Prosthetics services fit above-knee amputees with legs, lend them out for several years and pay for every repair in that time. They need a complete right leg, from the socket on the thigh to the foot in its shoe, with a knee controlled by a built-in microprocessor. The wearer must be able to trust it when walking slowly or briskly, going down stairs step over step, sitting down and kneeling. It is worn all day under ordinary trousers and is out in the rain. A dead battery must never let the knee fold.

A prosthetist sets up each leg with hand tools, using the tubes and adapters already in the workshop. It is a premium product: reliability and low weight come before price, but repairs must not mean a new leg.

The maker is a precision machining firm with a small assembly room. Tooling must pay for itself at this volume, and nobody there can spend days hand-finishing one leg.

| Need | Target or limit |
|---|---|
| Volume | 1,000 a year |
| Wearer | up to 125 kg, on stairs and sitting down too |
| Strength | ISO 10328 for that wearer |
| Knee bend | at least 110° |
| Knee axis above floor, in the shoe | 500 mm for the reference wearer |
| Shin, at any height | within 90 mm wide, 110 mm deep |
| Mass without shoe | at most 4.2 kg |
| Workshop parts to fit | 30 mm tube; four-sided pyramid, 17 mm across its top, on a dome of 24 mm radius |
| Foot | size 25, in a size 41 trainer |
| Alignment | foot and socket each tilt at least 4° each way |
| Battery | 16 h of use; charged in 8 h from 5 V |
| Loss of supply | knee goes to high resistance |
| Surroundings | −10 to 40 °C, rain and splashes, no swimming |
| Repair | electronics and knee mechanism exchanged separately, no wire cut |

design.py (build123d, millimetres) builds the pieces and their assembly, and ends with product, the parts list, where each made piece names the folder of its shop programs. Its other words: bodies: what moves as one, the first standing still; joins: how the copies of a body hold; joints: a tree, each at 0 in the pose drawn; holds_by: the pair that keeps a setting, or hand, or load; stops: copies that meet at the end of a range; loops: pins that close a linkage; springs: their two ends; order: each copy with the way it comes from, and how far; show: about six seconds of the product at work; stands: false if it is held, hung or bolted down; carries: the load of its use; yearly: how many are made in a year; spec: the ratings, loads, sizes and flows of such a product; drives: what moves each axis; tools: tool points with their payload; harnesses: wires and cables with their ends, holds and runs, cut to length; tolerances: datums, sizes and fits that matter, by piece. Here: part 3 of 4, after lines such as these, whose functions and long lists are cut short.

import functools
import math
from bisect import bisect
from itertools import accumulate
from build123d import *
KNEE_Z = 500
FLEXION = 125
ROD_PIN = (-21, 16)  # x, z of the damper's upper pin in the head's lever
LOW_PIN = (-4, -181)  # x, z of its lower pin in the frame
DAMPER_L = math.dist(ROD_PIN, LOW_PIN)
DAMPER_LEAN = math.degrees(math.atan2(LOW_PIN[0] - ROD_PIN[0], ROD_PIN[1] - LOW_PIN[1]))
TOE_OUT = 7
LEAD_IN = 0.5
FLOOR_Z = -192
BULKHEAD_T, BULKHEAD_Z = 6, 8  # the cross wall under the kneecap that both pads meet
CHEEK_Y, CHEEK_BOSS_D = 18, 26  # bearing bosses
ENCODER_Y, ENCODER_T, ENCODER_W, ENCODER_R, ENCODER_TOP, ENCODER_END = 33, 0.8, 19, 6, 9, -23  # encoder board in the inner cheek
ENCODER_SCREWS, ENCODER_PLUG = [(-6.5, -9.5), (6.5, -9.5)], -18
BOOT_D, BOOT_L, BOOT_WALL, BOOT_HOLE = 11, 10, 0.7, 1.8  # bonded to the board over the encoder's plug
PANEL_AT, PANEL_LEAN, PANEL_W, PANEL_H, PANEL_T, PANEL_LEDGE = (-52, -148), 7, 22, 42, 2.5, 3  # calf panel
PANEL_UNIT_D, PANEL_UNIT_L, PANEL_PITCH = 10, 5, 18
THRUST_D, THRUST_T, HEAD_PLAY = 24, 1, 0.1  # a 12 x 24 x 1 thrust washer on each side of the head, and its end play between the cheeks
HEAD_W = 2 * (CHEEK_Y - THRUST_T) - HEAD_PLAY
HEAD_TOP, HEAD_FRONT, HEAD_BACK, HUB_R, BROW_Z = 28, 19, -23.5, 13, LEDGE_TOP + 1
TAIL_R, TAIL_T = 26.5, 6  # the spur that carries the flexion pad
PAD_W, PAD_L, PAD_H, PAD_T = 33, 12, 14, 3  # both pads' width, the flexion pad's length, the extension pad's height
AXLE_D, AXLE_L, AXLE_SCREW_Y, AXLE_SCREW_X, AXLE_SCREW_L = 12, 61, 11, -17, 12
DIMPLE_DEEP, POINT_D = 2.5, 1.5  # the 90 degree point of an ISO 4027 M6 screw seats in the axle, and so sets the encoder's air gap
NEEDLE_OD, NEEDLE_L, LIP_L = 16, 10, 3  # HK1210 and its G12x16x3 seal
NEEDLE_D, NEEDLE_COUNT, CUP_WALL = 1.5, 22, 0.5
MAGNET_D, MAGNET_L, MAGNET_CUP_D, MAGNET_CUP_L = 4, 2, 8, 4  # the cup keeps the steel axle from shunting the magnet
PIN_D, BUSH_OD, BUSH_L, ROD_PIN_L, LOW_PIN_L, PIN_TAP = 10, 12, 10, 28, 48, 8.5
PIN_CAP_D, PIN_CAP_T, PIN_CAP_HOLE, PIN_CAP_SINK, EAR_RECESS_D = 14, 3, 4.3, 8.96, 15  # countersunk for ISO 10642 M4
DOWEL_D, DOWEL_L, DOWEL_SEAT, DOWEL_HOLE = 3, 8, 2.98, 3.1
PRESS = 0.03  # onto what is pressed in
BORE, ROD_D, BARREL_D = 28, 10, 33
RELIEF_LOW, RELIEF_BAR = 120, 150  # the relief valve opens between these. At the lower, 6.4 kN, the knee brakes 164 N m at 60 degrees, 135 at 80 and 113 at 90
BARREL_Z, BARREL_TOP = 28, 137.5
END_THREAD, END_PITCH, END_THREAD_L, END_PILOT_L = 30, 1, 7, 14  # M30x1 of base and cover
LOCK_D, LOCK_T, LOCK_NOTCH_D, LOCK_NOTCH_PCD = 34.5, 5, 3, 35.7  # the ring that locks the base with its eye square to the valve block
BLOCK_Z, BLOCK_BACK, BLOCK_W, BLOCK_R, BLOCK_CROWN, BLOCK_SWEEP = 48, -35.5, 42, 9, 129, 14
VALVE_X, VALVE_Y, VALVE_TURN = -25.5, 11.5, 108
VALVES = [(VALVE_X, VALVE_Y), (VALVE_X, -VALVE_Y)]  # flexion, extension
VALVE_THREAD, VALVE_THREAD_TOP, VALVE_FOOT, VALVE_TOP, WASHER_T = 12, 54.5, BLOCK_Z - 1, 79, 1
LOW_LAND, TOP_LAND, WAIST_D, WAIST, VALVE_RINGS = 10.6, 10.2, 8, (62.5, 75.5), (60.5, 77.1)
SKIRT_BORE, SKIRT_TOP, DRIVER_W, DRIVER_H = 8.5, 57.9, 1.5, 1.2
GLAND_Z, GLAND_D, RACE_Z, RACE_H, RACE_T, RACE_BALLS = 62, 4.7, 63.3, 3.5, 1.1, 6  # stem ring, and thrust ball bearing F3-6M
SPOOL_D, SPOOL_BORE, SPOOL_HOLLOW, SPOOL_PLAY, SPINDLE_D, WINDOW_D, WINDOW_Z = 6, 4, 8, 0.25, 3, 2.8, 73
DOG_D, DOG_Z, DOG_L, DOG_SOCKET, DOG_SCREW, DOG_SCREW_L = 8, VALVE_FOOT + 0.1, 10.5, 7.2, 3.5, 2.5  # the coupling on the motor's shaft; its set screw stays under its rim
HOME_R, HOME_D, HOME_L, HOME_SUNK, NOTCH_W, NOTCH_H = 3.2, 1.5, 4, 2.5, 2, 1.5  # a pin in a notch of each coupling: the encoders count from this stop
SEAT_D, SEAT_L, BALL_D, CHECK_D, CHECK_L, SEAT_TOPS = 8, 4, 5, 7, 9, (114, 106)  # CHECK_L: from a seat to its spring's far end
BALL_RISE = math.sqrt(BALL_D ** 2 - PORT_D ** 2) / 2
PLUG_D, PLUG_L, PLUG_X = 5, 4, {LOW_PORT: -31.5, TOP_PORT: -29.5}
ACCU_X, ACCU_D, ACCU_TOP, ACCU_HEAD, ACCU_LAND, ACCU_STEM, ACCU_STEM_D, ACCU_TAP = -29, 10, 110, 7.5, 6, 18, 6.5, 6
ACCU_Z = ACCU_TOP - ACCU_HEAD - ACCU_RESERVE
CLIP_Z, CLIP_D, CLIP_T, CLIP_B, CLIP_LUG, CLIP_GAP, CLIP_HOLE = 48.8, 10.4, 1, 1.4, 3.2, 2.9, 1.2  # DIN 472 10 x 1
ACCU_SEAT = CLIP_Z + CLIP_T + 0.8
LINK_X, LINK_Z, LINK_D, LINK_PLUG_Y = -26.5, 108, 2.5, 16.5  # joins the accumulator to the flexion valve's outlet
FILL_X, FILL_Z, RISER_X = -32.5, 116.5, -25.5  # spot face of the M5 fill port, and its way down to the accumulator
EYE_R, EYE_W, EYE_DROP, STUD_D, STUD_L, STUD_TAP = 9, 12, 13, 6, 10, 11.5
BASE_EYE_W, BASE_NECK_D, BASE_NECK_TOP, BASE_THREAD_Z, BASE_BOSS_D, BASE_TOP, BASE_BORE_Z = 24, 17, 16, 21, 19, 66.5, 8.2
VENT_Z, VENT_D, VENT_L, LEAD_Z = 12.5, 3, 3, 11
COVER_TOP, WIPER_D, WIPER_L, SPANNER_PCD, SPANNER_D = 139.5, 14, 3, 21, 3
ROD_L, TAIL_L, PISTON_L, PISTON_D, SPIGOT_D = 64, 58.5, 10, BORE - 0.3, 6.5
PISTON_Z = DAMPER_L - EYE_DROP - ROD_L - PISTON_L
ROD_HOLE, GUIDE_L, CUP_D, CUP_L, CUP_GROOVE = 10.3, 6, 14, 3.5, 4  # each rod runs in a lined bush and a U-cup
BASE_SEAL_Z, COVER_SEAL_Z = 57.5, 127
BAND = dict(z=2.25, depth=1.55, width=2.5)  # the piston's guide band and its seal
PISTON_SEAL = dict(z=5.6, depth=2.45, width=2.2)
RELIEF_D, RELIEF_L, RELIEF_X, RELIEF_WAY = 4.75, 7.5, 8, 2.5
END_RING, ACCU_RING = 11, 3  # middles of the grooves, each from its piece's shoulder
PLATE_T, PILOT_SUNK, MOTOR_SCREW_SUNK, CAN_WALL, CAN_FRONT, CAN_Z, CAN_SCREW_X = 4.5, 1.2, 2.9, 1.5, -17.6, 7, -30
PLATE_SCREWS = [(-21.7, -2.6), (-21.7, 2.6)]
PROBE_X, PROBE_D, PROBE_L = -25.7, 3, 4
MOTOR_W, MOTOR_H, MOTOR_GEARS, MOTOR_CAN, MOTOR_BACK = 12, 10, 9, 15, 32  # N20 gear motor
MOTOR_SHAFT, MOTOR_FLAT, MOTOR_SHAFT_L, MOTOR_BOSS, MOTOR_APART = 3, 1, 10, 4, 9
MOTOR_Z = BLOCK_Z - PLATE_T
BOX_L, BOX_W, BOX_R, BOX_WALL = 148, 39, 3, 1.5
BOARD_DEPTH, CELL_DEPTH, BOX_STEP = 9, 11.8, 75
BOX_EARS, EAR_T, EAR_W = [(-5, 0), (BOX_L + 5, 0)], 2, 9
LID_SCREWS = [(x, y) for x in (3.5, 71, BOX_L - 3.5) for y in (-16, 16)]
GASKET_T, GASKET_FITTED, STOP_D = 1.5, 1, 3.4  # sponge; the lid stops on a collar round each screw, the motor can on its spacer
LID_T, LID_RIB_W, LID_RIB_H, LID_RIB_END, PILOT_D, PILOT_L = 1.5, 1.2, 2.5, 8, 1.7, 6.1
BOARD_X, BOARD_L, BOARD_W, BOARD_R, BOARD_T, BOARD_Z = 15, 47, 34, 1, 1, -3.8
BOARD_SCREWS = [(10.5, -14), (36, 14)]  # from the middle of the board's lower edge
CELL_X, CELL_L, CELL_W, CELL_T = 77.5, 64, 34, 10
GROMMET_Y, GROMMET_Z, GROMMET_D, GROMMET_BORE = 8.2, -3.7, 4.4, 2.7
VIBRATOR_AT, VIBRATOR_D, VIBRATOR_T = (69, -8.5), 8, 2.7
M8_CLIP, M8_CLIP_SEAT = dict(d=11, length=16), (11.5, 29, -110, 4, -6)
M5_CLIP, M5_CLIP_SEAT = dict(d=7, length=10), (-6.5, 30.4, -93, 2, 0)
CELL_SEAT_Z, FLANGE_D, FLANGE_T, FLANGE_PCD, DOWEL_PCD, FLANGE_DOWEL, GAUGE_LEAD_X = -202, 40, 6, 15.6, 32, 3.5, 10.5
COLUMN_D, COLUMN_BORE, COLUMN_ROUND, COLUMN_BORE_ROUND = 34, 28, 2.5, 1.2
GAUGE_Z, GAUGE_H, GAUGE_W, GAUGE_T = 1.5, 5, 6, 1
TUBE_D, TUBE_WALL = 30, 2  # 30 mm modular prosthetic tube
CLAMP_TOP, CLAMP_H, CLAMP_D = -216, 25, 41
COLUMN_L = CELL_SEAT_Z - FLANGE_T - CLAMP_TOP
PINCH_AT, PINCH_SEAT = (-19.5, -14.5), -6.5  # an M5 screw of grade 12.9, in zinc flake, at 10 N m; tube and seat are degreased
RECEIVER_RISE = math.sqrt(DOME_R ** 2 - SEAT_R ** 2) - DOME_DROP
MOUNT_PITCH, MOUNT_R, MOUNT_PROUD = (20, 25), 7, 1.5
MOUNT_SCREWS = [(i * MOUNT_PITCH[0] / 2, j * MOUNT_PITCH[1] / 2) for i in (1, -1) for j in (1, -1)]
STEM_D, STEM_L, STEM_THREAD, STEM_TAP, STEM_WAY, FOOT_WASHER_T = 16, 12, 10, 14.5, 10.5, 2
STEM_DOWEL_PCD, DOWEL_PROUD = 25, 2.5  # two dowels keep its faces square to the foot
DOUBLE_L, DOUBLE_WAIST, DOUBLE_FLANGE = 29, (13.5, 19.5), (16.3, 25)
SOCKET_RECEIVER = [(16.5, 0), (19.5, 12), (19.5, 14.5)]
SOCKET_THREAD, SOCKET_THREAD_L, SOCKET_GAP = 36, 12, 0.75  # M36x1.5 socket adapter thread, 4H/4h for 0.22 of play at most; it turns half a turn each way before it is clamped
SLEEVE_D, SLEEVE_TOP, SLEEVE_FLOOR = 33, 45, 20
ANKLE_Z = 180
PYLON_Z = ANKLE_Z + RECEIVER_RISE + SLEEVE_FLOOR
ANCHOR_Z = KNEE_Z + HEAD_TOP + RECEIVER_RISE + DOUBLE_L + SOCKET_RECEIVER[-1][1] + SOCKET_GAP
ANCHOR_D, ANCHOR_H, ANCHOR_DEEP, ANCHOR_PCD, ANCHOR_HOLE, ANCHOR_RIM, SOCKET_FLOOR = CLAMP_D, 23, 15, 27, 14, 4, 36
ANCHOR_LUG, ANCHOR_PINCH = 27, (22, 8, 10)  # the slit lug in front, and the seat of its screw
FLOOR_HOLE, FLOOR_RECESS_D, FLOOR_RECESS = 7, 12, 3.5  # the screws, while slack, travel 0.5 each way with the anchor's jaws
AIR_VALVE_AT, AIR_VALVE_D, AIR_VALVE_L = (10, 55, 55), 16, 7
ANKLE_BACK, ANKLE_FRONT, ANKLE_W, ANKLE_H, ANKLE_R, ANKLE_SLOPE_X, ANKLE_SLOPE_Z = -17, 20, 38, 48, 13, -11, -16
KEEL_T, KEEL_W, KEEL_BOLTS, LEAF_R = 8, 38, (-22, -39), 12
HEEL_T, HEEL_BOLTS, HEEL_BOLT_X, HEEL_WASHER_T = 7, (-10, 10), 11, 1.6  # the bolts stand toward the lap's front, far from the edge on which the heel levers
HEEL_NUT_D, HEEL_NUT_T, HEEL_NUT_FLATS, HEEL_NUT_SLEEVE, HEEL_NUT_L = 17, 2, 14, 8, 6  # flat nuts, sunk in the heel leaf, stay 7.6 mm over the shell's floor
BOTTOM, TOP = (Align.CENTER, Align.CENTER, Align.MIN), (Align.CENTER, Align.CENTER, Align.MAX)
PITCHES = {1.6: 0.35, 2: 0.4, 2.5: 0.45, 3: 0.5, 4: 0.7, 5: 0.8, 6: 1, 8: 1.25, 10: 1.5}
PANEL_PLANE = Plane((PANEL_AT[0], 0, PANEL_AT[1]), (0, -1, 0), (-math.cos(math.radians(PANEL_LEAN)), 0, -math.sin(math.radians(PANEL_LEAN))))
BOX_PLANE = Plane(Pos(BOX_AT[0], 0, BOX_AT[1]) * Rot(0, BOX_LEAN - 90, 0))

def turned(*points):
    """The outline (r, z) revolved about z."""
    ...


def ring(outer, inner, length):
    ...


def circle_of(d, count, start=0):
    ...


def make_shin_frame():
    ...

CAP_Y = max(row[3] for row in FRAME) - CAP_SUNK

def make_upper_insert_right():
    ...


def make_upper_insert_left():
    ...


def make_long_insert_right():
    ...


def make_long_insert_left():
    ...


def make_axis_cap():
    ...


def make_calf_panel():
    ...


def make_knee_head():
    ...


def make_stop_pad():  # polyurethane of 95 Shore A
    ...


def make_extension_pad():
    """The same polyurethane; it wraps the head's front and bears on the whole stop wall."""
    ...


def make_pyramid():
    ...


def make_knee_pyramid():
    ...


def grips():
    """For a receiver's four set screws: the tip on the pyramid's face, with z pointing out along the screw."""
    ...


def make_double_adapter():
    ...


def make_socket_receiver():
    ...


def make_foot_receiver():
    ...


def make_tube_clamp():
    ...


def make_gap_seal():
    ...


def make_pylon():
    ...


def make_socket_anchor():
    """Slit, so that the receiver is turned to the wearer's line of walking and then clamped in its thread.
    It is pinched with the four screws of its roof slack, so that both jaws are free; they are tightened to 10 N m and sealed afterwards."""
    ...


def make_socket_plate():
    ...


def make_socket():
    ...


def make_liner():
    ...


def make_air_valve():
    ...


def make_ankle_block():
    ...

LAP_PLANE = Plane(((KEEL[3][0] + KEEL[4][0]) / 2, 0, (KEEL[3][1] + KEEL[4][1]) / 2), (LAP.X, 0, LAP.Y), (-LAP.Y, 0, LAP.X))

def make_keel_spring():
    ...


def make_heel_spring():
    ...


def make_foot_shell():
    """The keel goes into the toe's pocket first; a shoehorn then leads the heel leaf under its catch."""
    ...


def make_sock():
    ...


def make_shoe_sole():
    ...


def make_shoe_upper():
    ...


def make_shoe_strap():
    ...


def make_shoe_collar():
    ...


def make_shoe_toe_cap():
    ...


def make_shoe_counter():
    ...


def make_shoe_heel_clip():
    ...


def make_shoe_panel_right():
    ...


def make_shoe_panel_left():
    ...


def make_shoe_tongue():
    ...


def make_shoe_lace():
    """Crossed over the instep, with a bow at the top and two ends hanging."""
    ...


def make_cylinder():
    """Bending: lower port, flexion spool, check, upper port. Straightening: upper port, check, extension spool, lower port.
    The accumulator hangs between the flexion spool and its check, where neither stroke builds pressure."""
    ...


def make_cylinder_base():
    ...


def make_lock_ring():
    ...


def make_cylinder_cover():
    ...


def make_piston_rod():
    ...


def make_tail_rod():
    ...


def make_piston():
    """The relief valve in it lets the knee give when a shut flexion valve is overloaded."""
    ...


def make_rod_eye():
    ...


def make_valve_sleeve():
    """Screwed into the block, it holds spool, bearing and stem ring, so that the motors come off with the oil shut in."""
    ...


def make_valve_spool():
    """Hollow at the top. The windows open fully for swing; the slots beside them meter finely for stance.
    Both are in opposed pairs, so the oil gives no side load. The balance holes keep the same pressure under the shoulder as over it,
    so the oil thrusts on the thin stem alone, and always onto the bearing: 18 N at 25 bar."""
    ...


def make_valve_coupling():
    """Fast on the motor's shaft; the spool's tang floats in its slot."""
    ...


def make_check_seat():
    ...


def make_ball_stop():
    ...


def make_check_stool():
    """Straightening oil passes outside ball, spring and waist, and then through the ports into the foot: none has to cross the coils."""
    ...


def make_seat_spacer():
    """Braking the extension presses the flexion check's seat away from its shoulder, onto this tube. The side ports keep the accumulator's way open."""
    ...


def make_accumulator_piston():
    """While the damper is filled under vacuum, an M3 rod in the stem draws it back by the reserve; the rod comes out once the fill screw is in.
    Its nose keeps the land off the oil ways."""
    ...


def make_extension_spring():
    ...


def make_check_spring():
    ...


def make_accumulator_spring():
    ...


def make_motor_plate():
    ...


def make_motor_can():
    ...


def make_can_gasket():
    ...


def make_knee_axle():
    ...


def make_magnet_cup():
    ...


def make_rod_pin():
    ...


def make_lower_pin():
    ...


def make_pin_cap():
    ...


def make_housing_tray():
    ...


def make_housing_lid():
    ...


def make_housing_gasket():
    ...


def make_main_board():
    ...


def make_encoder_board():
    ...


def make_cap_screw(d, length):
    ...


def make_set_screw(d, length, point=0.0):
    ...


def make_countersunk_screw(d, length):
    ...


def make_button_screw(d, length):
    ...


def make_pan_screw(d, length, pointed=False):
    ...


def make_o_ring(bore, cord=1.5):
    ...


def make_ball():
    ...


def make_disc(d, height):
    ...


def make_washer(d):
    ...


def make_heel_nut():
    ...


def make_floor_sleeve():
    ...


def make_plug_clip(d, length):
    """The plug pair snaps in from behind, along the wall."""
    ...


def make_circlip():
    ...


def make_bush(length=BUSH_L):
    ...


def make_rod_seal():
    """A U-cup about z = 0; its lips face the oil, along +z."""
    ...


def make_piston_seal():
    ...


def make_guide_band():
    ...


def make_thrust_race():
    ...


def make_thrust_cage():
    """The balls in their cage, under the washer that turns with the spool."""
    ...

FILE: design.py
def make_lip_seal(shaft, outer, length):
    r, rim = shaft / 2, outer / 2
    return turned((r + 0.4, 0), (rim - 0.3, 0), (rim, 0.3), (rim, length), (rim - 0.6, length), (rim - 0.7, 1), (r + 0.9, 1), (r + 0.4, length), (r - 0.08, length - 0.3))


def make_needle_cup():
    with BuildPart() as cup:
        Cylinder(NEEDLE_OD / 2, NEEDLE_L)
        fillet(cup.edges().filter_by(GeomType.CIRCLE), 0.8 * CUP_WALL)
        Cylinder(NEEDLE_OD / 2 - CUP_WALL, NEEDLE_L - 2 * CUP_WALL, mode=Mode.SUBTRACT)
        Cylinder(AXLE_D / 2 + 0.2 * NEEDLE_D, NEEDLE_L, mode=Mode.SUBTRACT)
    return cup.part

def make_needle_cage():
    middle, room = (AXLE_D + NEEDLE_D) / 2, NEEDLE_L - 2 * CUP_WALL
    with BuildPart() as cage:
        Cylinder(middle + 0.25 * NEEDLE_D, room - 0.2)
        Cylinder(middle - 0.2 * NEEDLE_D, room, mode=Mode.SUBTRACT)
        with PolarLocations(middle, NEEDLE_COUNT):
            Cylinder(NEEDLE_D / 2 - 0.01, room - 0.4 * NEEDLE_D - 0.6)
    return cage.part


def make_thrust_washer():
    return ring(THRUST_D, AXLE_D + 0.2, THRUST_T)


def make_sealing_ring():
    return ring(9, 5.1, 1)


def make_can_spacer():
    return ring(4.5, 3.2, MOTOR_Z - CAN_Z - CAN_WALL)


def make_port_plug():
    r = (PLUG_D + PRESS) / 2
    return turned((0, 0), (r - 0.2, 0), (r, 0.2), (r, PLUG_L), (r - 0.8, PLUG_L), (r - 0.8, PLUG_L - 0.8), (0, PLUG_L - 0.2))


def make_relief_valve():
    r = (RELIEF_D + PRESS) / 2
    return turned((0, 2), (0.8, 2), (0.8, 0), (r, 0), (r, RELIEF_L - LEAD_IN), (r - 0.2, RELIEF_L), (1.2, RELIEF_L), (1.2, 5), (0, 5))


def make_valve_motor():
    end = -MOTOR_GEARS - MOTOR_CAN
    with BuildPart() as motor:
        Box(MOTOR_W, MOTOR_H, 1.5, align=TOP)  # gearbox plates and posts
        with Locations((0, 0, 1 - MOTOR_GEARS)):
            Box(MOTOR_W, MOTOR_H, 1, align=TOP)
        with Locations((MOTOR_W / 2 - 1.1, 1.1 - MOTOR_H / 2, -0.5), (1.1 - MOTOR_W / 2, MOTOR_H / 2 - 1.1, -0.5)):
            Cylinder(1, MOTOR_GEARS - 1, align=TOP)
        with Locations((-1.8, -1.8, 0.8 - MOTOR_GEARS)):
            Cylinder(2.9, 3.2, align=BOTTOM)  # a middle gear
        Cylinder(MOTOR_BOSS / 2, 0.8, align=BOTTOM)
        Cylinder(MOTOR_SHAFT / 2 + 0.03, 4, mode=Mode.SUBTRACT)
        with GridLocations(MOTOR_APART, 0, 2, 1):
            Cylinder(0.8, 4, mode=Mode.SUBTRACT)
        with BuildSketch(Plane.XY.offset(-MOTOR_GEARS)):
            Circle(MOTOR_W / 2)
            Rectangle(MOTOR_W + 1, MOTOR_H, mode=Mode.INTERSECT)
        extrude(amount=-MOTOR_CAN)
        with Locations((-4, 0, end), (4, 0, end)):
            Box(0.4, 1.8, 3, align=TOP)  # terminals
        with Locations((0, 0, end - 2)):
            Box(MOTOR_W, MOTOR_H, 1, align=TOP)  # encoder board
            Cylinder(0.5, 4, align=TOP)
        with Locations((0, 0, -MOTOR_BACK)):
            Cylinder(3.8, 3, align=BOTTOM)  # encoder magnet
    return motor.part


def make_motor_shaft():
    with BuildPart() as shaft:
        with Locations((0, 0, -4.5)):
            Cylinder(MOTOR_SHAFT / 2, MOTOR_SHAFT_L + 4.5, align=BOTTOM)
            Cylinder(3.8, 2.8, align=BOTTOM)  # the last gear
        with Locations((0, MOTOR_FLAT + 1, 1)):
            Box(MOTOR_SHAFT, 2, MOTOR_SHAFT_L, align=BOTTOM, mode=Mode.SUBTRACT)
    return shaft.part


def make_grommet():
    r, bore = GROMMET_D / 2, GROMMET_BORE / 2
    return turned((bore, -2.4), (r - 0.2, -2.4), (r + 0.1, -2), (r + 0.1, 0), (r + 0.9, 0), (r + 0.9, 1), (bore, 1))


def make_battery():
    with BuildPart() as cell:
        Box(CELL_L, CELL_W, CELL_T, align=(Align.MIN, Align.CENTER, Align.MIN))
        fillet(cell.edges().filter_by(Axis.X), 3)
    return cell.part


def make_gauge():
    with BuildPart() as gauge:
        add(ring(COLUMN_BORE, COLUMN_BORE - 2 * GAUGE_T, GAUGE_H))
        with Locations((COLUMN_BORE / 2, 0, 0)):
            Box(4, GAUGE_W, GAUGE_H, align=BOTTOM, mode=Mode.INTERSECT)
    return gauge.part


def make_plug_boot():
    r, hole = BOOT_D / 2, BOOT_HOLE / 2
    return turned((r - BOOT_WALL, 0), (r, 0), (r, BOOT_L - 3), (r - 2, BOOT_L), (hole, BOOT_L), (hole, BOOT_L - 1), (r - 2.3, BOOT_L - 1), (r - BOOT_WALL, BOOT_L - 3.3))


def panel_unit(*face):
    r = PANEL_UNIT_D / 2
    return turned((0, PANEL_T - PANEL_UNIT_L), (r + 1.5, PANEL_T - PANEL_UNIT_L), (r + 1.5, 0), (r, 0), (r, PANEL_T), *face)


def make_button():
    return panel_unit((4, PANEL_T), (3.6, PANEL_T + 0.5), (0, PANEL_T + 0.6))


def make_charge_port():
    return panel_unit((3, PANEL_T), (3, PANEL_T - 1), (1, PANEL_T - 1), (1, PANEL_T - 0.6), (0, PANEL_T - 0.6))


# ---- Places
def across(x, y, z, side):
    """At a point of the knee, with z pointing to that side."""
    return KNEE * Pos(x, side * y, z) * Rot(-90 * side, 0, 0)


def on_wall(x, y, z, lean, turn, side=1):
    """At a point of the shin's inner wall on that side, with y pointing into the wall."""
    return KNEE * Pos(x, side * y, z) * Rot(90 - side * (90 + lean), 0, turn)


SIDES = (-1, 1)
KNEE = Pos(0, 0, KNEE_Z)
DAMPER = KNEE * Pos(LOW_PIN[0], 0, LOW_PIN[1]) * Rot(0, -DAMPER_LEAN, 0)
BOX, PANEL = KNEE * BOX_PLANE.location, KNEE * PANEL_PLANE.location
BACKWARD, FORWARD, DOWNWARD = Rot(0, -90, 0), Rot(0, 90, 0), Rot(180, 0, 0)
VALVE_AXES = [DAMPER * Pos(x, y, 0) for x, y in VALVES]
SPOOL_AXES = [VALVE_AXES[0] * Rot(0, 0, -VALVE_TURN), VALVE_AXES[1]]  # standing: flexion shut, extension open
COUPLINGS = [axis * Pos(0, 0, DOG_Z) for axis in SPOOL_AXES]
CHECKS = [VALVE_AXES[0] * Pos(0, 0, SEAT_TOPS[0]), VALVE_AXES[1] * Pos(0, 0, SEAT_TOPS[1] - SEAT_L) * DOWNWARD]  # each seat's edge, with z along the free flow
CHECK_ENDS = [place * Pos(0, 0, CHECK_L) * DOWNWARD for place in CHECKS]
ACCUMULATOR = DAMPER * Pos(ACCU_X, 0, 0)
PISTON = DAMPER * Pos(0, 0, PISTON_Z)
FLEXION_PAD = KNEE * Rot(0, FLEXION, 0) * Pos(TAIL_R - PAD_L / 2, 0, BULKHEAD_Z - PAD_T)
PYRAMIDS = [KNEE * Pos(0, 0, HEAD_TOP), Rot(0, 0, -TOE_OUT) * Pos(0, 0, ANKLE_Z)]
FOOT_RECEIVER = PYRAMIDS[1] * Pos(0, 0, RECEIVER_RISE)
DOUBLE = KNEE * Pos(0, 0, HEAD_TOP + RECEIVER_RISE)
TOP_RECEIVER = DOUBLE * Pos(0, 0, DOUBLE_L)
THIGH, CLAMP, SHOE = Pos(0, 0, ANCHOR_Z), KNEE * Pos(0, 0, CLAMP_TOP), Rot(0, 0, -TOE_OUT)
PIN_ENDS = [across(x, length / 2, z, side) for (x, z), length in ((ROD_PIN, ROD_PIN_L), (LOW_PIN, LOW_PIN_L)) for side in SIDES]
GROMMETS = [DAMPER * Pos(CAN_FRONT - 0.35, 0, LEAD_Z) * FORWARD, *[BOX * Pos(0.05, side * GROMMET_Y, GROMMET_Z) * BACKWARD for side in SIDES],
            KNEE * Pos(GAUGE_LEAD_X, 0, FLOOR_Z)]
PLUGS = [*[DAMPER * Pos(x, y, z) * BACKWARD for _, y in VALVES for z, x in PLUG_X.items()], DAMPER * Pos(LINK_X, LINK_PLUG_Y, LINK_Z) * Rot(-90, 0, 0)]
DOWELS = [*[PYRAMIDS[1] * Pos(x, y, DOWEL_PROUD - DOWEL_L) for x, y in circle_of(STEM_DOWEL_PCD, 2, 90)],
          *[KNEE * Pos(x, y, CELL_SEAT_Z - FLANGE_DOWEL) for x, y in circle_of(DOWEL_PCD, 2, 90)]]
HEEL_AXES = [SHOE * LAP_PLANE.location * Pos(HEEL_BOLT_X, y, 0) for y in HEEL_BOLTS]
M8_CLIPS, M5_CLIP_PLACE = {side: on_wall(*M8_CLIP_SEAT, side) for side in SIDES}, on_wall(*M5_CLIP_SEAT)

if __name__ == "__main__":
    assembly = Compound(children=[
        KNEE * make_shin_frame(),  # Shin frame-1
        KNEE * make_upper_insert_right(),  # Upper insert right-1
        KNEE * make_upper_insert_left(),  # Upper insert left-1
        KNEE * make_long_insert_right(),  # Long insert right-1
        KNEE * make_long_insert_left(),  # Long insert left-1
        *[across(0, CAP_Y, 0, side) * make_axis_cap() for side in SIDES],  # Axis cap
        *[across(0, CHEEK_Y + LIP_L + NEEDLE_L / 2, 0, side) * make_needle_cup() for side in SIDES],  # Needle cup
        *[across(0, CHEEK_Y + LIP_L + NEEDLE_L / 2, 0, side) * make_needle_cage() for side in SIDES],  # Needle cage
        *[across(0, CHEEK_Y + LIP_L, 0, side) * DOWNWARD * make_lip_seal(AXLE_D, NEEDLE_OD, LIP_L) for side in SIDES],  # Axle seal
        *[across(0, HEAD_W / 2, 0, side) * make_thrust_washer() for side in SIDES],  # Thrust washer
        across(0, 0, 0, 1) * make_knee_axle(),  # Knee axle-1
        across(0, AXLE_L / 2 - MAGNET_CUP_L, 0, 1) * make_magnet_cup(),  # Magnet cup-1
        across(0, AXLE_L / 2 - MAGNET_L, 0, 1) * make_disc(MAGNET_D, MAGNET_L),  # Encoder magnet-1
        KNEE * Pos(DIMPLE_DEEP - POINT_D / 2 - AXLE_D / 2 - AXLE_SCREW_L, AXLE_SCREW_Y, 0) * BACKWARD * make_set_screw(6, AXLE_SCREW_L, (6 - POINT_D) / 2),  # Axle screw-1
        across(0, -ENCODER_Y - ENCODER_T, 0, -1) * make_encoder_board(),  # Encoder board-1
        *[across(x, ENCODER_Y + ENCODER_T, z, 1) * make_pan_screw(2, 4) for x, z in ENCODER_SCREWS],  # Encoder screw
        across(0, -ENCODER_Y, ENCODER_PLUG, -1) * make_plug_boot(),  # Plug boot-1
        KNEE * make_knee_head(),  # Knee head-1
        FLEXION_PAD * make_stop_pad(),  # Stop pad-1
        KNEE * Pos(0, 0, BROW_Z) * make_extension_pad(),  # Extension pad-1
        across(ROD_PIN[0], 0, ROD_PIN[1], 1) * make_rod_pin(),  # Rod pin-1
        across(LOW_PIN[0], 0, LOW_PIN[1], 1) * make_lower_pin(),  # Lower pin-1
        *[place * make_pin_cap() for place in PIN_ENDS],  # Pin cap
        *[place * Pos(0, 0, PIN_CAP_T) * make_countersunk_screw(4, 10) for place in PIN_ENDS],  # Pin screw
        across(ROD_PIN[0], -BUSH_L / 2, ROD_PIN[1], 1) * make_bush(),  # Bush-1
        *[across(LOW_PIN[0], BASE_EYE_W / 2 - BUSH_L, LOW_PIN[1], side) * make_bush() for side in SIDES],  # Bush

        DAMPER * make_cylinder(),  # Cylinder-1
        DAMPER * make_cylinder_base(),  # Cylinder base-1
        DAMPER * make_cylinder_cover(),  # Cylinder cover-1
        DAMPER * Pos(0, 0, BARREL_Z - LOCK_T) * make_lock_ring(),  # Lock ring-1
        DAMPER * Pos(BASE_NECK_D / 2, 0, VENT_Z) * BACKWARD * make_disc(VENT_D + PRESS, VENT_L),  # Vent plug-1
        *[DAMPER * Pos(0, 0, z) * make_o_ring(BORE - 3) for z in (BARREL_Z + END_RING, BARREL_TOP - END_RING)],  # Bore ring
        *[DAMPER * place * make_rod_seal() for place in (Pos(0, 0, BASE_SEAL_Z), Pos(0, 0, COVER_SEAL_Z) * DOWNWARD)],  # Rod ring
        *[DAMPER * Pos(0, 0, z - GUIDE_L) * make_bush(GUIDE_L) for z in (BASE_TOP, COVER_TOP - WIPER_L)],  # Guide bush
        DAMPER * Pos(0, 0, COVER_TOP - WIPER_L) * make_lip_seal(ROD_D, WIPER_D, WIPER_L),  # Wiper-1
        PISTON * make_piston(),  # Piston-1
        PISTON * Pos(0, 0, BAND["z"]) * make_guide_band(),  # Guide band-1
        PISTON * Pos(0, 0, PISTON_SEAL["z"]) * make_piston_seal(),  # Piston seal-1
        PISTON * Pos(RELIEF_X, 0, 0) * make_relief_valve(),  # Relief valve-1
        PISTON * Pos(0, 0, PISTON_L) * make_piston_rod(),  # Piston rod-1
        PISTON * make_tail_rod(),  # Tail rod-1
        DAMPER * Pos(0, 0, DAMPER_L) * make_rod_eye(),  # Rod eye-1
        DAMPER * Pos(0, 0, BARREL_Z + END_PILOT_L) * make_extension_spring(),  # Extension spring-1
        *[axis * make_valve_sleeve() for axis in VALVE_AXES],  # Valve sleeve
        *[axis * Pos(0, 0, z) * make_o_ring(8.5, 1) for axis in VALVE_AXES for z in VALVE_RINGS],  # Sleeve ring
        VALVE_AXES[0] * Pos(0, 0, VALVE_TOP) * make_seat_spacer(),  # Seat spacer-1
        *[axis * Pos(0, 0, (GLAND_Z + RACE_Z) / 2) * make_o_ring(SPINDLE_D, 1) for axis in VALVE_AXES],  # Stem ring
        *[axis * Pos(0, 0, RACE_Z) * make_thrust_race() for axis in VALVE_AXES],  # Thrust race
        *[axis * Pos(0, 0, RACE_Z) * make_thrust_cage() for axis in SPOOL_AXES],  # Thrust cage
        *[axis * make_valve_spool() for axis in SPOOL_AXES],  # Valve spool
        *[place * make_valve_coupling() for place in COUPLINGS],  # Valve coupling
        *[place * Pos(0, MOTOR_FLAT + DOG_SCREW_L, DOG_SCREW) * Rot(-90, 0, 0) * make_set_screw(2.5, DOG_SCREW_L) for place in COUPLINGS],  # Spool screw
        *[axis * Pos(0, 0, z - SEAT_L) * make_check_seat() for axis, z in zip(VALVE_AXES, SEAT_TOPS)],  # Check seat
        *[place * Pos(0, 0, BALL_RISE) * make_ball() for place in CHECKS],  # Check ball
        *[place * make_check_spring() for place in CHECK_ENDS],  # Check spring
        CHECK_ENDS[0] * make_ball_stop(),  # Ball stop-1
        CHECK_ENDS[1] * make_check_stool(),  # Check stool-1
        *[place * make_port_plug() for place in PLUGS],  # Port plug
        DAMPER * Pos(FILL_X, 0, FILL_Z) * BACKWARD * make_sealing_ring(),  # Sealing ring-1
        DAMPER * Pos(FILL_X - 1, 0, FILL_Z) * BACKWARD * make_button_screw(5, 6),  # Fill screw-1
        ACCUMULATOR * Pos(0, 0, ACCU_Z) * make_accumulator_piston(),  # Accumulator piston-1
        ACCUMULATOR * Pos(0, 0, ACCU_Z + ACCU_RING) * make_o_ring(ACCU_D - 2.5),  # Accumulator ring-1
        ACCUMULATOR * Pos(0, 0, ACCU_SEAT) * make_accumulator_spring(),  # Accumulator spring-1
        ACCUMULATOR * Pos(0, 0, CLIP_Z + CLIP_T) * make_washer(4),  # Accumulator washer-1
        ACCUMULATOR * Pos(0, 0, CLIP_Z) * make_circlip(),  # Circlip-1
        DAMPER * Pos(0, 0, MOTOR_Z) * make_motor_plate(),  # Motor plate-1
        *[axis * Pos(0, -HOME_R, SKIRT_TOP + HOME_SUNK - HOME_L) * make_disc(HOME_D, HOME_L) for axis in VALVE_AXES],  # Home pin
        *[axis * Pos(0, 0, MOTOR_Z) * Rot(0, 0, 90) * make_valve_motor() for axis in VALVE_AXES],  # Valve motor
        *[axis * Pos(0, 0, MOTOR_Z) * make_motor_shaft() for axis in SPOOL_AXES],  # Motor shaft
        *[axis * Pos(0, side * MOTOR_APART / 2, BLOCK_Z - MOTOR_SCREW_SUNK) * make_pan_screw(1.6, 3) for axis in VALVE_AXES for side in SIDES],  # Motor screw
        *[DAMPER * Pos(x, y, MOTOR_Z) * DOWNWARD * make_cap_screw(2.5, 10) for x, y in PLATE_SCREWS],  # Plate screw
        DAMPER * Pos(PROBE_X, 0, MOTOR_Z) * DOWNWARD * make_disc(PROBE_D, PROBE_L),  # Thermistor-1
        DAMPER * Pos(CAN_SCREW_X, 0, CAN_Z + CAN_WALL) * make_can_spacer(),  # Can spacer-1
        DAMPER * make_motor_can(),  # Motor can-1
        DAMPER * Pos(0, 0, BLOCK_Z - GASKET_T) * make_can_gasket(),  # Can gasket-1
        DAMPER * Pos(CAN_SCREW_X, 0, CAN_Z) * DOWNWARD * make_cap_screw(3, 40),  # Can screw-1

        BOX * make_housing_tray(),  # Housing tray-1
        BOX * make_housing_gasket(),  # Housing gasket-1
        BOX * Pos(0, 0, GASKET_FITTED) * make_housing_lid(),  # Housing lid-1
        *[BOX * Pos(x, y, GASKET_FITTED + LID_T) * make_pan_screw(2.2, 6.5, True) for x, y in LID_SCREWS],  # Lid screw
        *[BOX * Pos(x, y, 0) * make_button_screw(3, 8) for x, y in BOX_EARS],  # Housing screw
        BOX * Pos(BOARD_X, 0, BOARD_Z) * make_main_board(),  # Main board-1
        *[BOX * Pos(BOARD_X + x, y, BOARD_Z + BOARD_T) * make_pan_screw(2.2, 6.5, True) for x, y in BOARD_SCREWS],  # Board screw
        BOX * Pos(CELL_X, 0, BOX_WALL - CELL_DEPTH) * make_battery(),  # Battery-1
        BOX * Pos(*VIBRATOR_AT, BOX_WALL - BOARD_DEPTH) * make_disc(VIBRATOR_D, VIBRATOR_T),  # Vibrator-1
        *[place * make_grommet() for place in GROMMETS],  # Grommet
        *[place * make_plug_clip(**M8_CLIP) for place in M8_CLIPS.values()],  # Plug clip
        M5_CLIP_PLACE * make_plug_clip(**M5_CLIP),  # Small plug clip-1
        PANEL * make_calf_panel(),  # Calf panel-1
        PANEL * Pos(0, PANEL_PITCH / 2, 0) * make_button(),  # Button-1
        PANEL * Pos(0, -PANEL_PITCH / 2, 0) * make_charge_port(),  # Charge port-1

        *[CLAMP * Pos(0, 0, GAUGE_Z) * Rot(0, 0, turn) * make_gauge() for turn in (0, 180)],  # Strain gauge
        *[CLAMP * Pos(x, y, COLUMN_L) * DOWNWARD * make_cap_screw(6, 16) for x, y in circle_of(FLANGE_PCD, 4, 45)],  # Flange screw
        CLAMP * make_gap_seal(),  # Gap seal-1
        CLAMP * make_tube_clamp(),  # Tube clamp-1
        CLAMP * Pos(PINCH_AT[0], PINCH_SEAT, PINCH_AT[1]) * Rot(90, 0, 0) * make_cap_screw(5, 16),  # Pinch screw-1
        Pos(0, 0, PYLON_Z) * make_pylon(),  # Pylon-1
        FOOT_RECEIVER * make_foot_receiver(),  # Foot receiver-1
        FOOT_RECEIVER * Pos(0, 0, SLEEVE_TOP + 0.75) * make_o_ring(TUBE_D - 1),  # Pylon ring-1
        PYRAMIDS[0] * make_knee_pyramid(),  # Knee pyramid-1
        *[PYRAMIDS[0] * Pos(x, y, MOUNT_PROUD) * make_countersunk_screw(5, 16) for x, y in MOUNT_SCREWS],  # Pyramid screw
        PYRAMIDS[1] * make_pyramid(),  # Pyramid-1
        PYRAMIDS[1] * Pos(0, 0, -ANKLE_H) * DOWNWARD * make_washer(STEM_THREAD),  # Foot washer-1
        PYRAMIDS[1] * Pos(0, 0, -ANKLE_H - FOOT_WASHER_T) * DOWNWARD * make_cap_screw(STEM_THREAD, 50),  # Foot bolt-1
        *[place * make_disc(DOWEL_D, DOWEL_L) for place in DOWELS],  # Dowel
        DOUBLE * make_double_adapter(),  # Double adapter-1
        TOP_RECEIVER * make_socket_receiver(),  # Socket receiver-1
        *[place * grip * Pos(0, 0, 12) * make_set_screw(8, 12) for place in (DOUBLE, FOOT_RECEIVER, TOP_RECEIVER) for grip in grips()],  # Long set screw
        THIGH * make_socket_anchor(),  # Socket anchor-1
        THIGH * make_socket(),  # Socket-1
        THIGH * Pos(ANCHOR_PINCH) * Rot(-90, 0, 0) * make_cap_screw(5, 20),  # Anchor pinch screw-1
        THIGH * Pos(0, 0, SOCKET_FLOOR) * make_socket_plate(),  # Socket plate-1
        *[THIGH * Pos(x, y, ANCHOR_H) * make_floor_sleeve() for x, y in circle_of(ANCHOR_PCD, 4, 45)],  # Floor sleeve
        *[THIGH * Pos(x, y, SOCKET_FLOOR - FLOOR_RECESS) * make_button_screw(6, 18) for x, y in circle_of(ANCHOR_PCD, 4, 45)],  # Anchor screw
        THIGH * make_liner(),  # Liner-1
        THIGH * Pos(AIR_VALVE_AT) * Rot(-90, 0, 0) * make_air_valve(),  # Air valve-1

        SHOE * Pos(0, 0, ANKLE_Z) * make_ankle_block(),  # Ankle block-1
        SHOE * make_keel_spring(),  # Foot keel-1
        SHOE * make_heel_spring(),  # Foot heel-1
        *[SHOE * Pos(ANKLE_FRONT + KEEL_T, 0, ANKLE_Z + z) * FORWARD * make_button_screw(8, 20) for z in KEEL_BOLTS],  # Keel bolt
        *[axis * Pos(0, 0, KEEL_T + HEEL_WASHER_T) * make_button_screw(6, 18) for axis in HEEL_AXES],  # Heel bolt
        *[axis * Pos(0, 0, KEEL_T) * make_washer(6) for axis in HEEL_AXES],  # Heel washer
        *[axis * Pos(0, 0, -HEEL_T) * make_heel_nut() for axis in HEEL_AXES],  # Heel nut
        SHOE * make_foot_shell(),  # Foot shell-1
        SHOE * make_sock(),  # Sock-1
        SHOE * make_shoe_sole(),  # Shoe sole-1
        SHOE * make_shoe_upper(),  # Shoe upper-1
        SHOE * make_shoe_strap(),  # Shoe strap-1
        SHOE * make_shoe_collar(),  # Shoe collar-1
        SHOE * make_shoe_toe_cap(),  # Shoe toe cap-1
        SHOE * make_shoe_counter(),  # Shoe counter-1
        SHOE * make_shoe_heel_clip(),  # Shoe heel clip-1
        SHOE * make_shoe_panel_right(),  # Shoe panel right-1
        SHOE * make_shoe_panel_left(),  # Shoe panel left-1
        SHOE * make_shoe_tongue(),  # Shoe tongue-1
        SHOE * make_shoe_lace(),  # Shoe lace-1
    ])


# ---- Product
def at(place, x=0, y=0, z=0):
    return list((place * Pos(x, y, z)).position)


def way(place, x=0, y=0, z=0):
    return list(Vector(at(place, x, y, z)) - place.position)


def copies(name, *numbers):
    return [f"{name}-{n}" for n in numbers]


def ones(*names):
    return [f"{name}-1" for name in names]


def thread(male, d, start, end, pitch=None):
    return {"male": male, "d": d, "pitch": pitch or PITCHES[d], "from": list(start), "to": list(end)}


def put(names, come=None, travel=40):
    names = [names] if isinstance(names, str) else names
    return {"put": names, **({"from": list(come), "travel": travel} if come else {})}


def group(name, *steps):
    return {"group": name, "steps": list(steps)}


def set_screws(place, first):
    return [put(f"Long set screw-{first + k}", way(place * grip, z=1), 20) for k, grip in enumerate(grips())]


ALLOY, ADAPTER_STEEL, ROD_STEEL, PLASTIC = "aluminium 7075-T6", "stainless steel 420", "alloy steel 42CrMo4", "PC-ABS"
BLUE_GREY, BLACK = "#5a6673 paint", "#232629 plastic"
MADE = {
    "Shin frame": ("aluminium A356", BLUE_GREY),
    **{name: (PLASTIC, BLACK) for name in ("Upper insert right", "Upper insert left", "Long insert right", "Long insert left", "Motor can", "Housing tray")},
    "Housing lid": ("PBT-GF30", BLACK),
    "Calf panel": (PLASTIC, "#4d5761 plastic"),
    "Axis cap": ("aluminium 6061-T6", "dark grey anodised aluminium"),
    **{name: (ALLOY, "aluminium") for name in ("Knee head", "Pin cap", "Cylinder", "Cylinder base", "Cylinder cover", "Accumulator piston", "Magnet cup",
                                                "Lock ring", "Piston", "Motor plate", "Socket anchor", "Socket plate", "Pylon")},
    "Tube clamp": (ALLOY, BLUE_GREY),
    "Ankle block": (ALLOY, "#1a1b1d anodised"),
    **{name: (ADAPTER_STEEL, "#dcdee0 polished metal") for name in ("Pyramid", "Knee pyramid", "Double adapter", "Socket receiver", "Foot receiver")},  # hardened and tempered to 34 HRC
    **{name: (ROD_STEEL, "chrome") for name in ("Piston rod", "Tail rod")},  # this steel is bought hardened and tempered to 30 HRC
    "Rod eye": (ROD_STEEL, "nickel"),
    "Valve sleeve": ("phosphor bronze", "bronze"),
    "Knee axle": ("bearing steel 100Cr6", "blackened steel"),
    **{name: ("stainless steel 420", "stainless steel") for name in ("Valve spool", "Rod pin", "Lower pin")},
    **{name: ("stainless steel 303", "stainless steel") for name in ("Check seat", "Seat spacer", "Check stool", "Ball stop", "Valve coupling")},
    **{name: ("spring steel", "steel") for name in ("Extension spring", "Check spring", "Accumulator spring")},
    **{name: ("TPU", "black rubber") for name in ("Stop pad", "Extension pad")},
    **{name: ("foam", "black foam") for name in ("Housing gasket", "Can gasket", "Gap seal")},  # closed-cell EPDM
    "Socket": ("PA12", "#26282b paint"),
    "Main board": ("FR4", "green"),
    "Encoder board": ("FR4", "green"),
}

STANDARD = {  # the encoder magnet is magnetised across its diameter
    "Encoder magnet": "MAGNET 4x2", "Home pin": "ISO2338 1.5x4", "Encoder screw": "ISO7045 M2x4", "Pin screw": "ISO10642 M4x10",
    "Bore ring": "ORING 25x1.5", "Sleeve ring": "ORING 8.5x1", "Stem ring": "ORING 3x1", "Accumulator ring": "ORING 7.5x1.5", "Pylon ring": "ORING 29x1.5", "Check ball": "BALL 5",
    "Spool screw": "ISO4026 M2.5x2.5", "Fill screw": "ISO7380 M5x6", "Motor screw": "ISO7045 M1.6x3", "Plate screw": "ISO4762 M2.5x10", "Can screw": "ISO4762 M3x40",
    "Lid screw": "TAPPING 2.2x6.5", "Board screw": "TAPPING 2.2x6.5", "Housing screw": "ISO7380 M3x8", "Flange screw": "ISO4762 M6x16", "Pinch screw": "ISO4762 M5x16 12.9",
    "Long set screw": "ISO4026 M8x12", "Anchor screw": "ISO7380 M6x18 10.9", "Anchor pinch screw": "ISO4762 M5x20", "Pyramid screw": "ISO10642 M5x16 10.9", "Dowel": "ISO2338 3x8",
    "Foot bolt": "ISO4762 M10x50 12.9", "Foot washer": "ISO7089 M10",  # of hardness class 300 HV
    "Keel bolt": "ISO7380 M8x20", "Heel bolt": "ISO7380 M6x18 10.9", "Heel washer": "ISO7089 M6", "Accumulator washer": "ISO7089 M4",
}
NEEDLES, MOTOR, CARBON_FOOT, TRAINER = "drawn cup needle bearing HK1210, 12 x 16 x 10", "micro metal gear motor N20, 3 V, 200 rpm, encoder", "carbon prosthetic foot module, size 25", "trainer, right shoe, size 41"
THRUST = "miniature thrust ball bearing F3-6M, 3 x 6 x 3.5"
UNITS = {  # what is bought, material, finish, grams
    "Needle cup": (NEEDLES, "steel", "bright steel", 2.5),
    "Needle cage": (NEEDLES, "steel", "bright steel", 2.1),
    "Axle screw": ("cone point set screw ISO 4027 M6 x 12, 45H", "steel", "blackened steel", 2),
    "Axle seal": ("lip seal G12x16x3", "rubber NBR", "black rubber", 0.5),
    "Thrust washer": ("polymer thrust washer 12 x 24 x 1", "PTFE", "dark grey plastic", 0.6),
    "Bush": ("wrapped composite bush 10 x 12 x 10", "mild steel strip with sintered bronze and PTFE lining", "tin-plated steel", 2.6),
    "Guide bush": ("wrapped composite bush 10 x 12 x 6", "mild steel strip with sintered bronze and PTFE lining", "tin-plated steel", 1.6),
    "Rod ring": ("hydraulic rod seal 10 x 14 x 3.5, polyurethane u-cup, 250 bar", "TPU", "blue rubber", 0.3),
    "Piston seal": ("piston seal 28 x 23.1 x 2.2, PTFE glide ring on a nitrile ring, 250 bar", "rubber NBR", "brown rubber", 0.8),
    "Guide band": ("split piston guide band 28 x 24.9 x 2.5, bronze-filled PTFE", "PTFE", "brown plastic", 0.9),
    "Thrust race": (THRUST, "steel", "bright steel", 0.17),
    "Thrust cage": (THRUST, "steel", "bright steel", 0.25),
    "Circlip": ("bore circlip DIN 472 10 x 1", "spring steel", "blackened steel", 0.3),
    "Vent plug": ("press-in vent plug 3 x 3, porous PTFE, watertight", "PTFE", "white plastic", 0.05),
    "Plug boot": ("rubber sealing boot 11 x 10", "rubber EPDM", "black rubber", 0.3),
    "Wiper": ("rod wiper 10 x 14 x 3, press-in", "rubber NBR", "black rubber", 0.5),
    "Relief valve": (f"pressure relief valve insert 4.75 mm, opening at {RELIEF_LOW} to {RELIEF_BAR} bar", "stainless steel", "stainless steel", 1),
    "Port plug": ("expansion plug 5 mm, short, 350 bar", "aluminium", "aluminium", 0.3),
    "Sealing ring": ("sealing ring DIN7603 5 x 9 x 1", "aluminium", "aluminium", 0.1),
    "Can spacer": ("spacer tube 4.5 x 3.2 x 35", "aluminium", "aluminium", 0.8),
    "Valve motor": (MOTOR, "steel", "zinc steel", 10.5),
    "Motor shaft": (MOTOR, "steel", "steel", 1.5),
    "Thermistor": ("NTC thermistor 10k, epoxy bead, with leads", "epoxy", "black plastic", 0.1),
    "Battery": ("lithium polymer cell 103464, 3.7 V, 2750 mAh, with protection board and thermistor", "foil pouch, lithium polymer", "silver foil", 46),
    "Vibrator": ("coin vibration motor 8 x 2.7, 3 V 0.2 W", "steel", "zinc steel", 0.8),
    "Grommet": ("rubber cable grommet 4.4 x 2.7", "rubber EPDM", "black rubber", 0.1),
    "Plug clip": ("self-adhesive side-entry clip 11 x 16", "PA6", "black plastic", 0.8),
    "Small plug clip": ("self-adhesive side-entry clip 7 x 10", "PA6", "black plastic", 0.4),
    "Button": ("sealed push button 10 mm, low profile, with LED ring, IP67", "stainless steel", "stainless steel", 2),
    "Charge port": ("magnetic charging socket 10 mm, 5 V 1 A, IP67", "brass", "nickel", 2.5),
    "Strain gauge": ("waterproof strain gauge half bridge 1000 ohm, encapsulated, with leads", "epoxy", "orange plastic", 0.1),
    "Liner": ("transfemoral suction liner with sealing lips", "silicone", "light grey silicone", 240),
    "Floor sleeve": ("steel spacer tube 11 x 7 x 7", "stainless steel", "stainless steel", 3.1),
    "Air valve": ("one-way socket expulsion valve, bonded housing", "ABS", "black plastic", 5),
    "Foot keel": (CARBON_FOOT, "carbon fibre laminate", "black", 88),
    "Foot heel": (CARBON_FOOT, "carbon fibre laminate", "black", 71),
    "Heel nut": ("flanged sleeve nut M6 x 6, flat head 17 x 2, class 10", "steel", "zinc steel", 3.9),
    "Foot shell": ("prosthetic foot shell, right, size 25", "foam", "#d9b08c plastic", 200),
    "Sock": ("ankle sock", "fabric", "#bdbdb8 fabric", 18),
    "Shoe sole": (TRAINER, "foam", "#2b2b2d rubber", 340),
    "Shoe upper": (TRAINER, "leather", "#1c1d20 leather", 120),
    "Shoe strap": (TRAINER, "fabric", "#d5d8e2 fabric", 2),
    "Shoe collar": (TRAINER, "foam", "#17181b leather", 4),
    "Shoe toe cap": (TRAINER, "leather", "#202124 leather", 4),
    "Shoe counter": (TRAINER, "leather", "#202124 leather", 5),
    "Shoe heel clip": (TRAINER, "rubber", "#70747a rubber", 4),
    "Shoe panel right": (TRAINER, "fabric", "#666b64 fabric", 4),
    "Shoe panel left": (TRAINER, "fabric", "#666b64 fabric", 4),
    "Shoe tongue": (TRAINER, "fabric", "#141416 fabric", 8),
    "Shoe lace": (TRAINER, "fabric", "#0c0c0e fabric", 5),
}
pieces = {**{name: {"folder": name.lower().replace(" ", "_"), "material": material, "finish": finish} for name, (material, finish) in MADE.items()},
          **{name: {"bought": size} for name, size in STANDARD.items()},
          **{name: dict(zip(("bought", "material", "finish", "grams"), unit)) for name, unit in UNITS.items()}}

THREADS = {
    "Axle screw": [thread(True, 6, (0, 0, 0), (0, 0, (6 - POINT_D) / 2 - AXLE_SCREW_L))],
    "Heel nut": [thread(False, 6, (0, 0, HEEL_NUT_L), (0, 0, -HEEL_NUT_T))],
    "Valve motor": [thread(False, 1.6, (side * MOTOR_APART / 2, 0, 0), (side * MOTOR_APART / 2, 0, -1.5)) for side in SIDES],
    "Cylinder": [*(thread(False, END_THREAD, (0, 0, z), (0, 0, z + s * END_THREAD_L), END_PITCH) for z, s in ((BARREL_Z, 1), (BARREL_TOP, -1))),
                 *(thread(False, VALVE_THREAD, (x, y, BLOCK_Z), (x, y, VALVE_THREAD_TOP + 1), 1) for x, y in VALVES)],
    "Valve sleeve": [thread(True, VALVE_THREAD, (0, 0, VALVE_THREAD_TOP), (0, 0, BLOCK_Z + 0.5), 1)],
    "Lock ring": [thread(False, END_THREAD, (0, 0, 0), (0, 0, LOCK_T), END_PITCH)],
    "Cylinder base": [thread(True, END_THREAD, (0, 0, BARREL_Z + END_THREAD_L), (0, 0, BASE_THREAD_Z), END_PITCH)],
    "Cylinder cover": [thread(True, END_THREAD, (0, 0, BARREL_TOP - END_THREAD_L), (0, 0, BARREL_TOP - 2), END_PITCH)],
    "Piston rod": [thread(True, STUD_D, (0, 0, -PISTON_L - STUD_L), (0, 0, -PISTON_L)), thread(False, STUD_D, (0, 0, ROD_L), (0, 0, ROD_L - STUD_TAP))],
    "Tail rod": [thread(False, STUD_D, (0, 0, 0), (0, 0, -STUD_TAP))],
    "Rod eye": [thread(True, STUD_D, (0, 0, -EYE_DROP - STUD_L), (0, 0, -EYE_DROP - 2))],
    "Socket receiver": [thread(True, SOCKET_THREAD, (0, 0, SOCKET_RECEIVER[-1][1] + SOCKET_THREAD_L), (0, 0, SOCKET_RECEIVER[-1][1] + 2.5), 1.5)],
    "Socket anchor": [thread(False, SOCKET_THREAD, (0, 0, 0), (0, 0, ANCHOR_DEEP - 3), 1.5)],
}
for name in UNITS:
    if name == "Sock" or name.startswith("Shoe"):  # the wearer's own
        pieces[name]["prop"] = True
for name in ("Long set screw", "Anchor pinch screw", "Pin screw", "Fill screw"):
    pieces[name]["finish"] = "stainless steel"
pieces["Pinch screw"]["finish"] = "zinc flake steel"
pieces["Pyramid screw"]["finish"] = "blackened steel"
for name in ("Circlip", "Guide band"):  # split rings, sprung into their grooves
    pieces[name]["flexible"] = True
for name, threads in THREADS.items():
    pieces[name]["threads"] = threads

UP, DOWN, LEFT, RIGHT = (0, 0, 1), (0, 0, -1), (0, 1, 0), (0, -1, 0)
ROD_END, BASE_END, BEHIND, LID_SIDE = way(DAMPER, z=1), way(DAMPER, z=-1), way(DAMPER, x=-1), way(BOX, z=1)
SHOE_PARTS = ones(*(name for name in UNITS if name.startswith("Shoe")))
order = [
    group("base", put("Cylinder base-1"), put("Bush-2", RIGHT), put("Bush-3", LEFT), put("Vent plug-1", way(DAMPER, x=1)), put("Lock ring-1", ROD_END, 50),
          put("Rod ring-1", ROD_END), put("Guide bush-1", ROD_END), put("Bore ring-1", ROD_END)),
    group("cover", put("Cylinder cover-1"), put("Rod ring-2", BASE_END), put("Bore ring-2", BASE_END), put("Guide bush-2", ROD_END), put("Wiper-1", ROD_END)),
    group("piston", put("Piston-1"), put("Relief valve-1", BASE_END), put("Piston seal-1", ROD_END), put("Guide band-1", BASE_END), put("Piston rod-1", ROD_END), put("Tail rod-1", BASE_END)),
    group("eye", put("Rod eye-1"), put("Bush-1", LEFT)),
    group("accumulator", put("Accumulator piston-1"), put("Accumulator ring-1", ROD_END)),
    *(group(f"valve {n}", put(f"Valve sleeve-{n}"), put(f"Home pin-{n}", BASE_END), put(f"Stem ring-{n}", ROD_END), put([f"Thrust race-{n}", f"Thrust cage-{n}"], ROD_END),
            put(f"Valve spool-{n}", ROD_END), *(put(copy, ROD_END) for copy in copies("Sleeve ring", 2 * n - 1, 2 * n))) for n in (1, 2)),
    group("motors", put("Motor plate-1"), *(put([f"Valve motor-{n}", f"Motor shaft-{n}"], BASE_END) for n in (1, 2)), put(copies("Motor screw", 1, 2, 3, 4), ROD_END),
          put("Thermistor-1", BASE_END), *(step for n in (1, 2) for step in (put(f"Valve coupling-{n}", ROD_END), put(f"Spool screw-{n}", way(COUPLINGS[n - 1], y=1), 6)))),
    group("head", put("Knee head-1"), put("Knee pyramid-1", UP), put(copies("Pyramid screw", 1, 2, 3, 4), UP),
          put("Extension pad-1", (1, 0, 0)), put("Stop pad-1", way(FLEXION_PAD, z=1))),
    group("damper", put("Cylinder-1"), put(copies("Port plug", 1, 2, 3, 4), BEHIND), put("Port plug-5", LEFT),
          *(put(copy, BASE_END, 100) for copy in ("Ball stop-1", "Check spring-1", "Check ball-1", "Check seat-1", "Check seat-2", "Check ball-2", "Check spring-2", "Check stool-1")),
          put("Seat spacer-1", BASE_END, 100), put("@valve 1", BASE_END, 60), put("@valve 2", BASE_END, 60),
          put("@accumulator", BASE_END, 80), put("Accumulator spring-1", BASE_END, 70), put("Accumulator washer-1", BASE_END), put("Circlip-1", BASE_END),
          put("@base", BASE_END, 50), put("Extension spring-1", ROD_END, 100), put("@piston", ROD_END, 90), put("@cover", ROD_END, 70), put("@eye", ROD_END, 20),
          put("Sealing ring-1", BEHIND), put("Fill screw-1", BEHIND),
          put("@motors", BASE_END, 90), put(copies("Plate screw", 1, 2), BASE_END, 60), put("Can gasket-1", BASE_END, 60),
          group("can", put("Motor can-1"), put("Grommet-1", way(DAMPER, x=1)), put("Can screw-1", BASE_END, 60), put("Can spacer-1", ROD_END, 60)), put("@can", BASE_END, 60),
          put("@head", UP, 60), put("Rod pin-1", RIGHT), put("Pin cap-1", RIGHT), put("Pin cap-2", LEFT), put("Pin screw-1", RIGHT), put("Pin screw-2", LEFT)),
    group("electronics", put("Housing tray-1"), put(copies("Grommet", 2, 3), way(BOX, x=-1)), put(ones("Vibrator", "Battery"), LID_SIDE), put("Main board-1", LID_SIDE),
          put(copies("Board screw", 1, 2), LID_SIDE), put("Housing gasket-1", LID_SIDE), put("Housing lid-1", LID_SIDE), put(copies("Lid screw", *range(1, 7)), LID_SIDE)),
    group("load cell", put("Tube clamp-1"), put(copies("Dowel", 3, 4), UP), put(copies("Strain gauge", 1, 2), DOWN), put("Gap seal-1", UP)),
    group("encoder", put("Encoder board-1"), put("Plug boot-1", RIGHT)),
    group("panel", put("Calf panel-1"), put(ones("Button", "Charge port"), way(PANEL, z=-1))),
    group("axle", put("Knee axle-1"), put("Magnet cup-1", LEFT), put("Encoder magnet-1", LEFT)),
    group("pylon", put("Foot receiver-1"), put("Pylon-1", UP), put("Pylon ring-1", UP, 60)),
    group("ankle", put("Ankle block-1"), put(copies("Dowel", 1, 2), UP), put("Pyramid-1", UP), put("Foot washer-1", DOWN), put("Foot bolt-1", DOWN, 60)),
    group("foot", put("Foot keel-1"), put("Foot heel-1", DOWN), put(copies("Heel washer", 1, 2), way(HEEL_AXES[0], z=1)), put(copies("Heel bolt", 1, 2), way(HEEL_AXES[0], z=1)),
          put(copies("Heel nut", 1, 2), way(HEEL_AXES[0], z=-1)), put("@ankle", way(SHOE, x=-1)), put(copies("Keel bolt", 1, 2), way(SHOE, x=1))),
    group("socket", put("Socket-1"), put("Socket anchor-1", DOWN), put(copies("Floor sleeve", 1, 2, 3, 4), UP, 260), put("Socket plate-1", UP, 260),
          put("Socket receiver-1", DOWN), put("Anchor pinch screw-1", LEFT), put(copies("Anchor screw", 1, 2, 3, 4), UP, 260), put("Air valve-1", LEFT)),
    put("Shin frame-1"),
    *(step for n, side in ((1, RIGHT), (2, LEFT)) for step in (put(f"Axle seal-{n}", side), put([f"Needle cup-{n}", f"Needle cage-{n}"], side))),
    put("@load cell", DOWN), put(copies("Flange screw", 1, 2, 3, 4), DOWN, 60), put("Grommet-4", UP, 240),
    {"put": ["@electronics"], "path": [[-10, 0, 0], [0, 0, -10], [-47, 0, 0], [0, 0, 220]]}, put(copies("Housing screw", 1, 2), LID_SIDE, 95),
    {"put": ["Small plug clip-1"], "path": [[0, -4, 0], [6, 0, -30], [0, 30, 0]]},
    *({"put": [f"Plug clip-{n}"], "path": [[-12, 0, 0], [0, 0, -10], [0, side * 30, 0]]} for n, side in enumerate(SIDES, 1)),
    put("@damper", ROD_END, 240), put(copies("Thrust washer", 1, 2), (-1, 0, 0), 60), put("@axle", RIGHT, 80), put("Axle screw-1", (-1, 0, 0)),
    put("Lower pin-1", RIGHT, 65), put("Pin cap-3", RIGHT), put("Pin cap-4", LEFT), put("Pin screw-3", RIGHT), put("Pin screw-4", LEFT),
    put("@encoder", LEFT), put(copies("Encoder screw", 1, 2), LEFT), put("@panel", way(PANEL, z=1)),
    put(ones("Upper insert right", "Long insert right"), RIGHT), put(ones("Upper insert left", "Long insert left"), LEFT), put("Axis cap-1", RIGHT), put("Axis cap-2", LEFT),
    put("@pylon", DOWN), put("Pinch screw-1", RIGHT), put("@foot", DOWN), *set_screws(FOOT_RECEIVER, 5),
    put("Double adapter-1", UP), *set_screws(DOUBLE, 1), put("@socket", UP), *set_screws(TOP_RECEIVER, 9), put("Liner-1", UP, 260),
    *({"put": names, "in_place": "opened"} for names in (["Foot shell-1"], ["Sock-1"])),  # stretched and pulled on
    put(SHOE_PARTS[0], DOWN), {"put": SHOE_PARTS[1:], "in_place": "tied"},  # the shoe comes in one piece, and is slipped on and laced
]

# ---- Wiring. Rails and what hangs on them:
#   PORT   5 V 0.5 A, 0.75 A fuse, from the magnetic socket to the charger U4               Sensors harness and Sensor lead, J2.12
#   VBAT   3.7 V, 2 A fuse, from the cell with its protection board and thermistor          Cell leads, J3
#          0.47 F on the main board turns the flexion valve to stance if the cell cuts out
#   +3V3   0.6 A, from the regulator U5: controller, sensors and vibrator
#   two valve motors, each 0.25 A, 0.75 A at peak: the bridges of U2                        Valve lead and Damper harness, J1.1-4
#   their encoders: inputs of U1; the valve block's thermistor: converter U6                the same, J1.5-12
#   two gauge half bridges: converter U6; knee encoder: I2C; button and lamp: U1            Sensor lead and Sensors harness, J2.1-11
#   vibrator, 70 mA: Q1                                                                     Vibrator leads, J4
FINE = "AWG32 PTFE"
VALVE_CORES = [("M1A", "red", 0.25), ("M1B", "white", 0.25), ("M2B", "grey", 0.25), ("M2A", "brown", 0.25), ("E1A", "yellow", 0.01), ("E1B", "green", 0.01),
               ("E2A", "blue", 0.01), ("E2B", "violet", 0.01), ("+3V3", "orange", 0.02), ("GND", "black", 0.02), ("OIL", "pink", 0.01), ("GND", "black", 0.01)]
VALVE_PINS = ["flexion.1", "flexion.6", "extension.6", "extension.1", "flexion.3", "flexion.4", "extension.3", "extension.4", "flexion.2", "flexion.5", "oil.1", "oil.2"]
SENSOR_CORES = [("+3V3", "red", 0.02), ("TOE", "green", 0.01), ("HEEL", "white", 0.01), ("GND", "black", 0.02), ("+3V3", "orange", 0.02), ("GND", "black", 0.02),
                ("SDA", "blue", 0.01), ("SCL", "yellow", 0.01), ("BUTTON", "grey", 0.01), ("LAMP", "violet", 0.01), ("GND", "black", 0.5), ("PORT", "brown", 0.5)]
SENSOR_PINS = [*(f"{plug}.{pin}" for plug in ("gauges", "encoder") for pin in (1, 2, 3, 4)), "button.1", "button.2", "port.2", "port.1"]
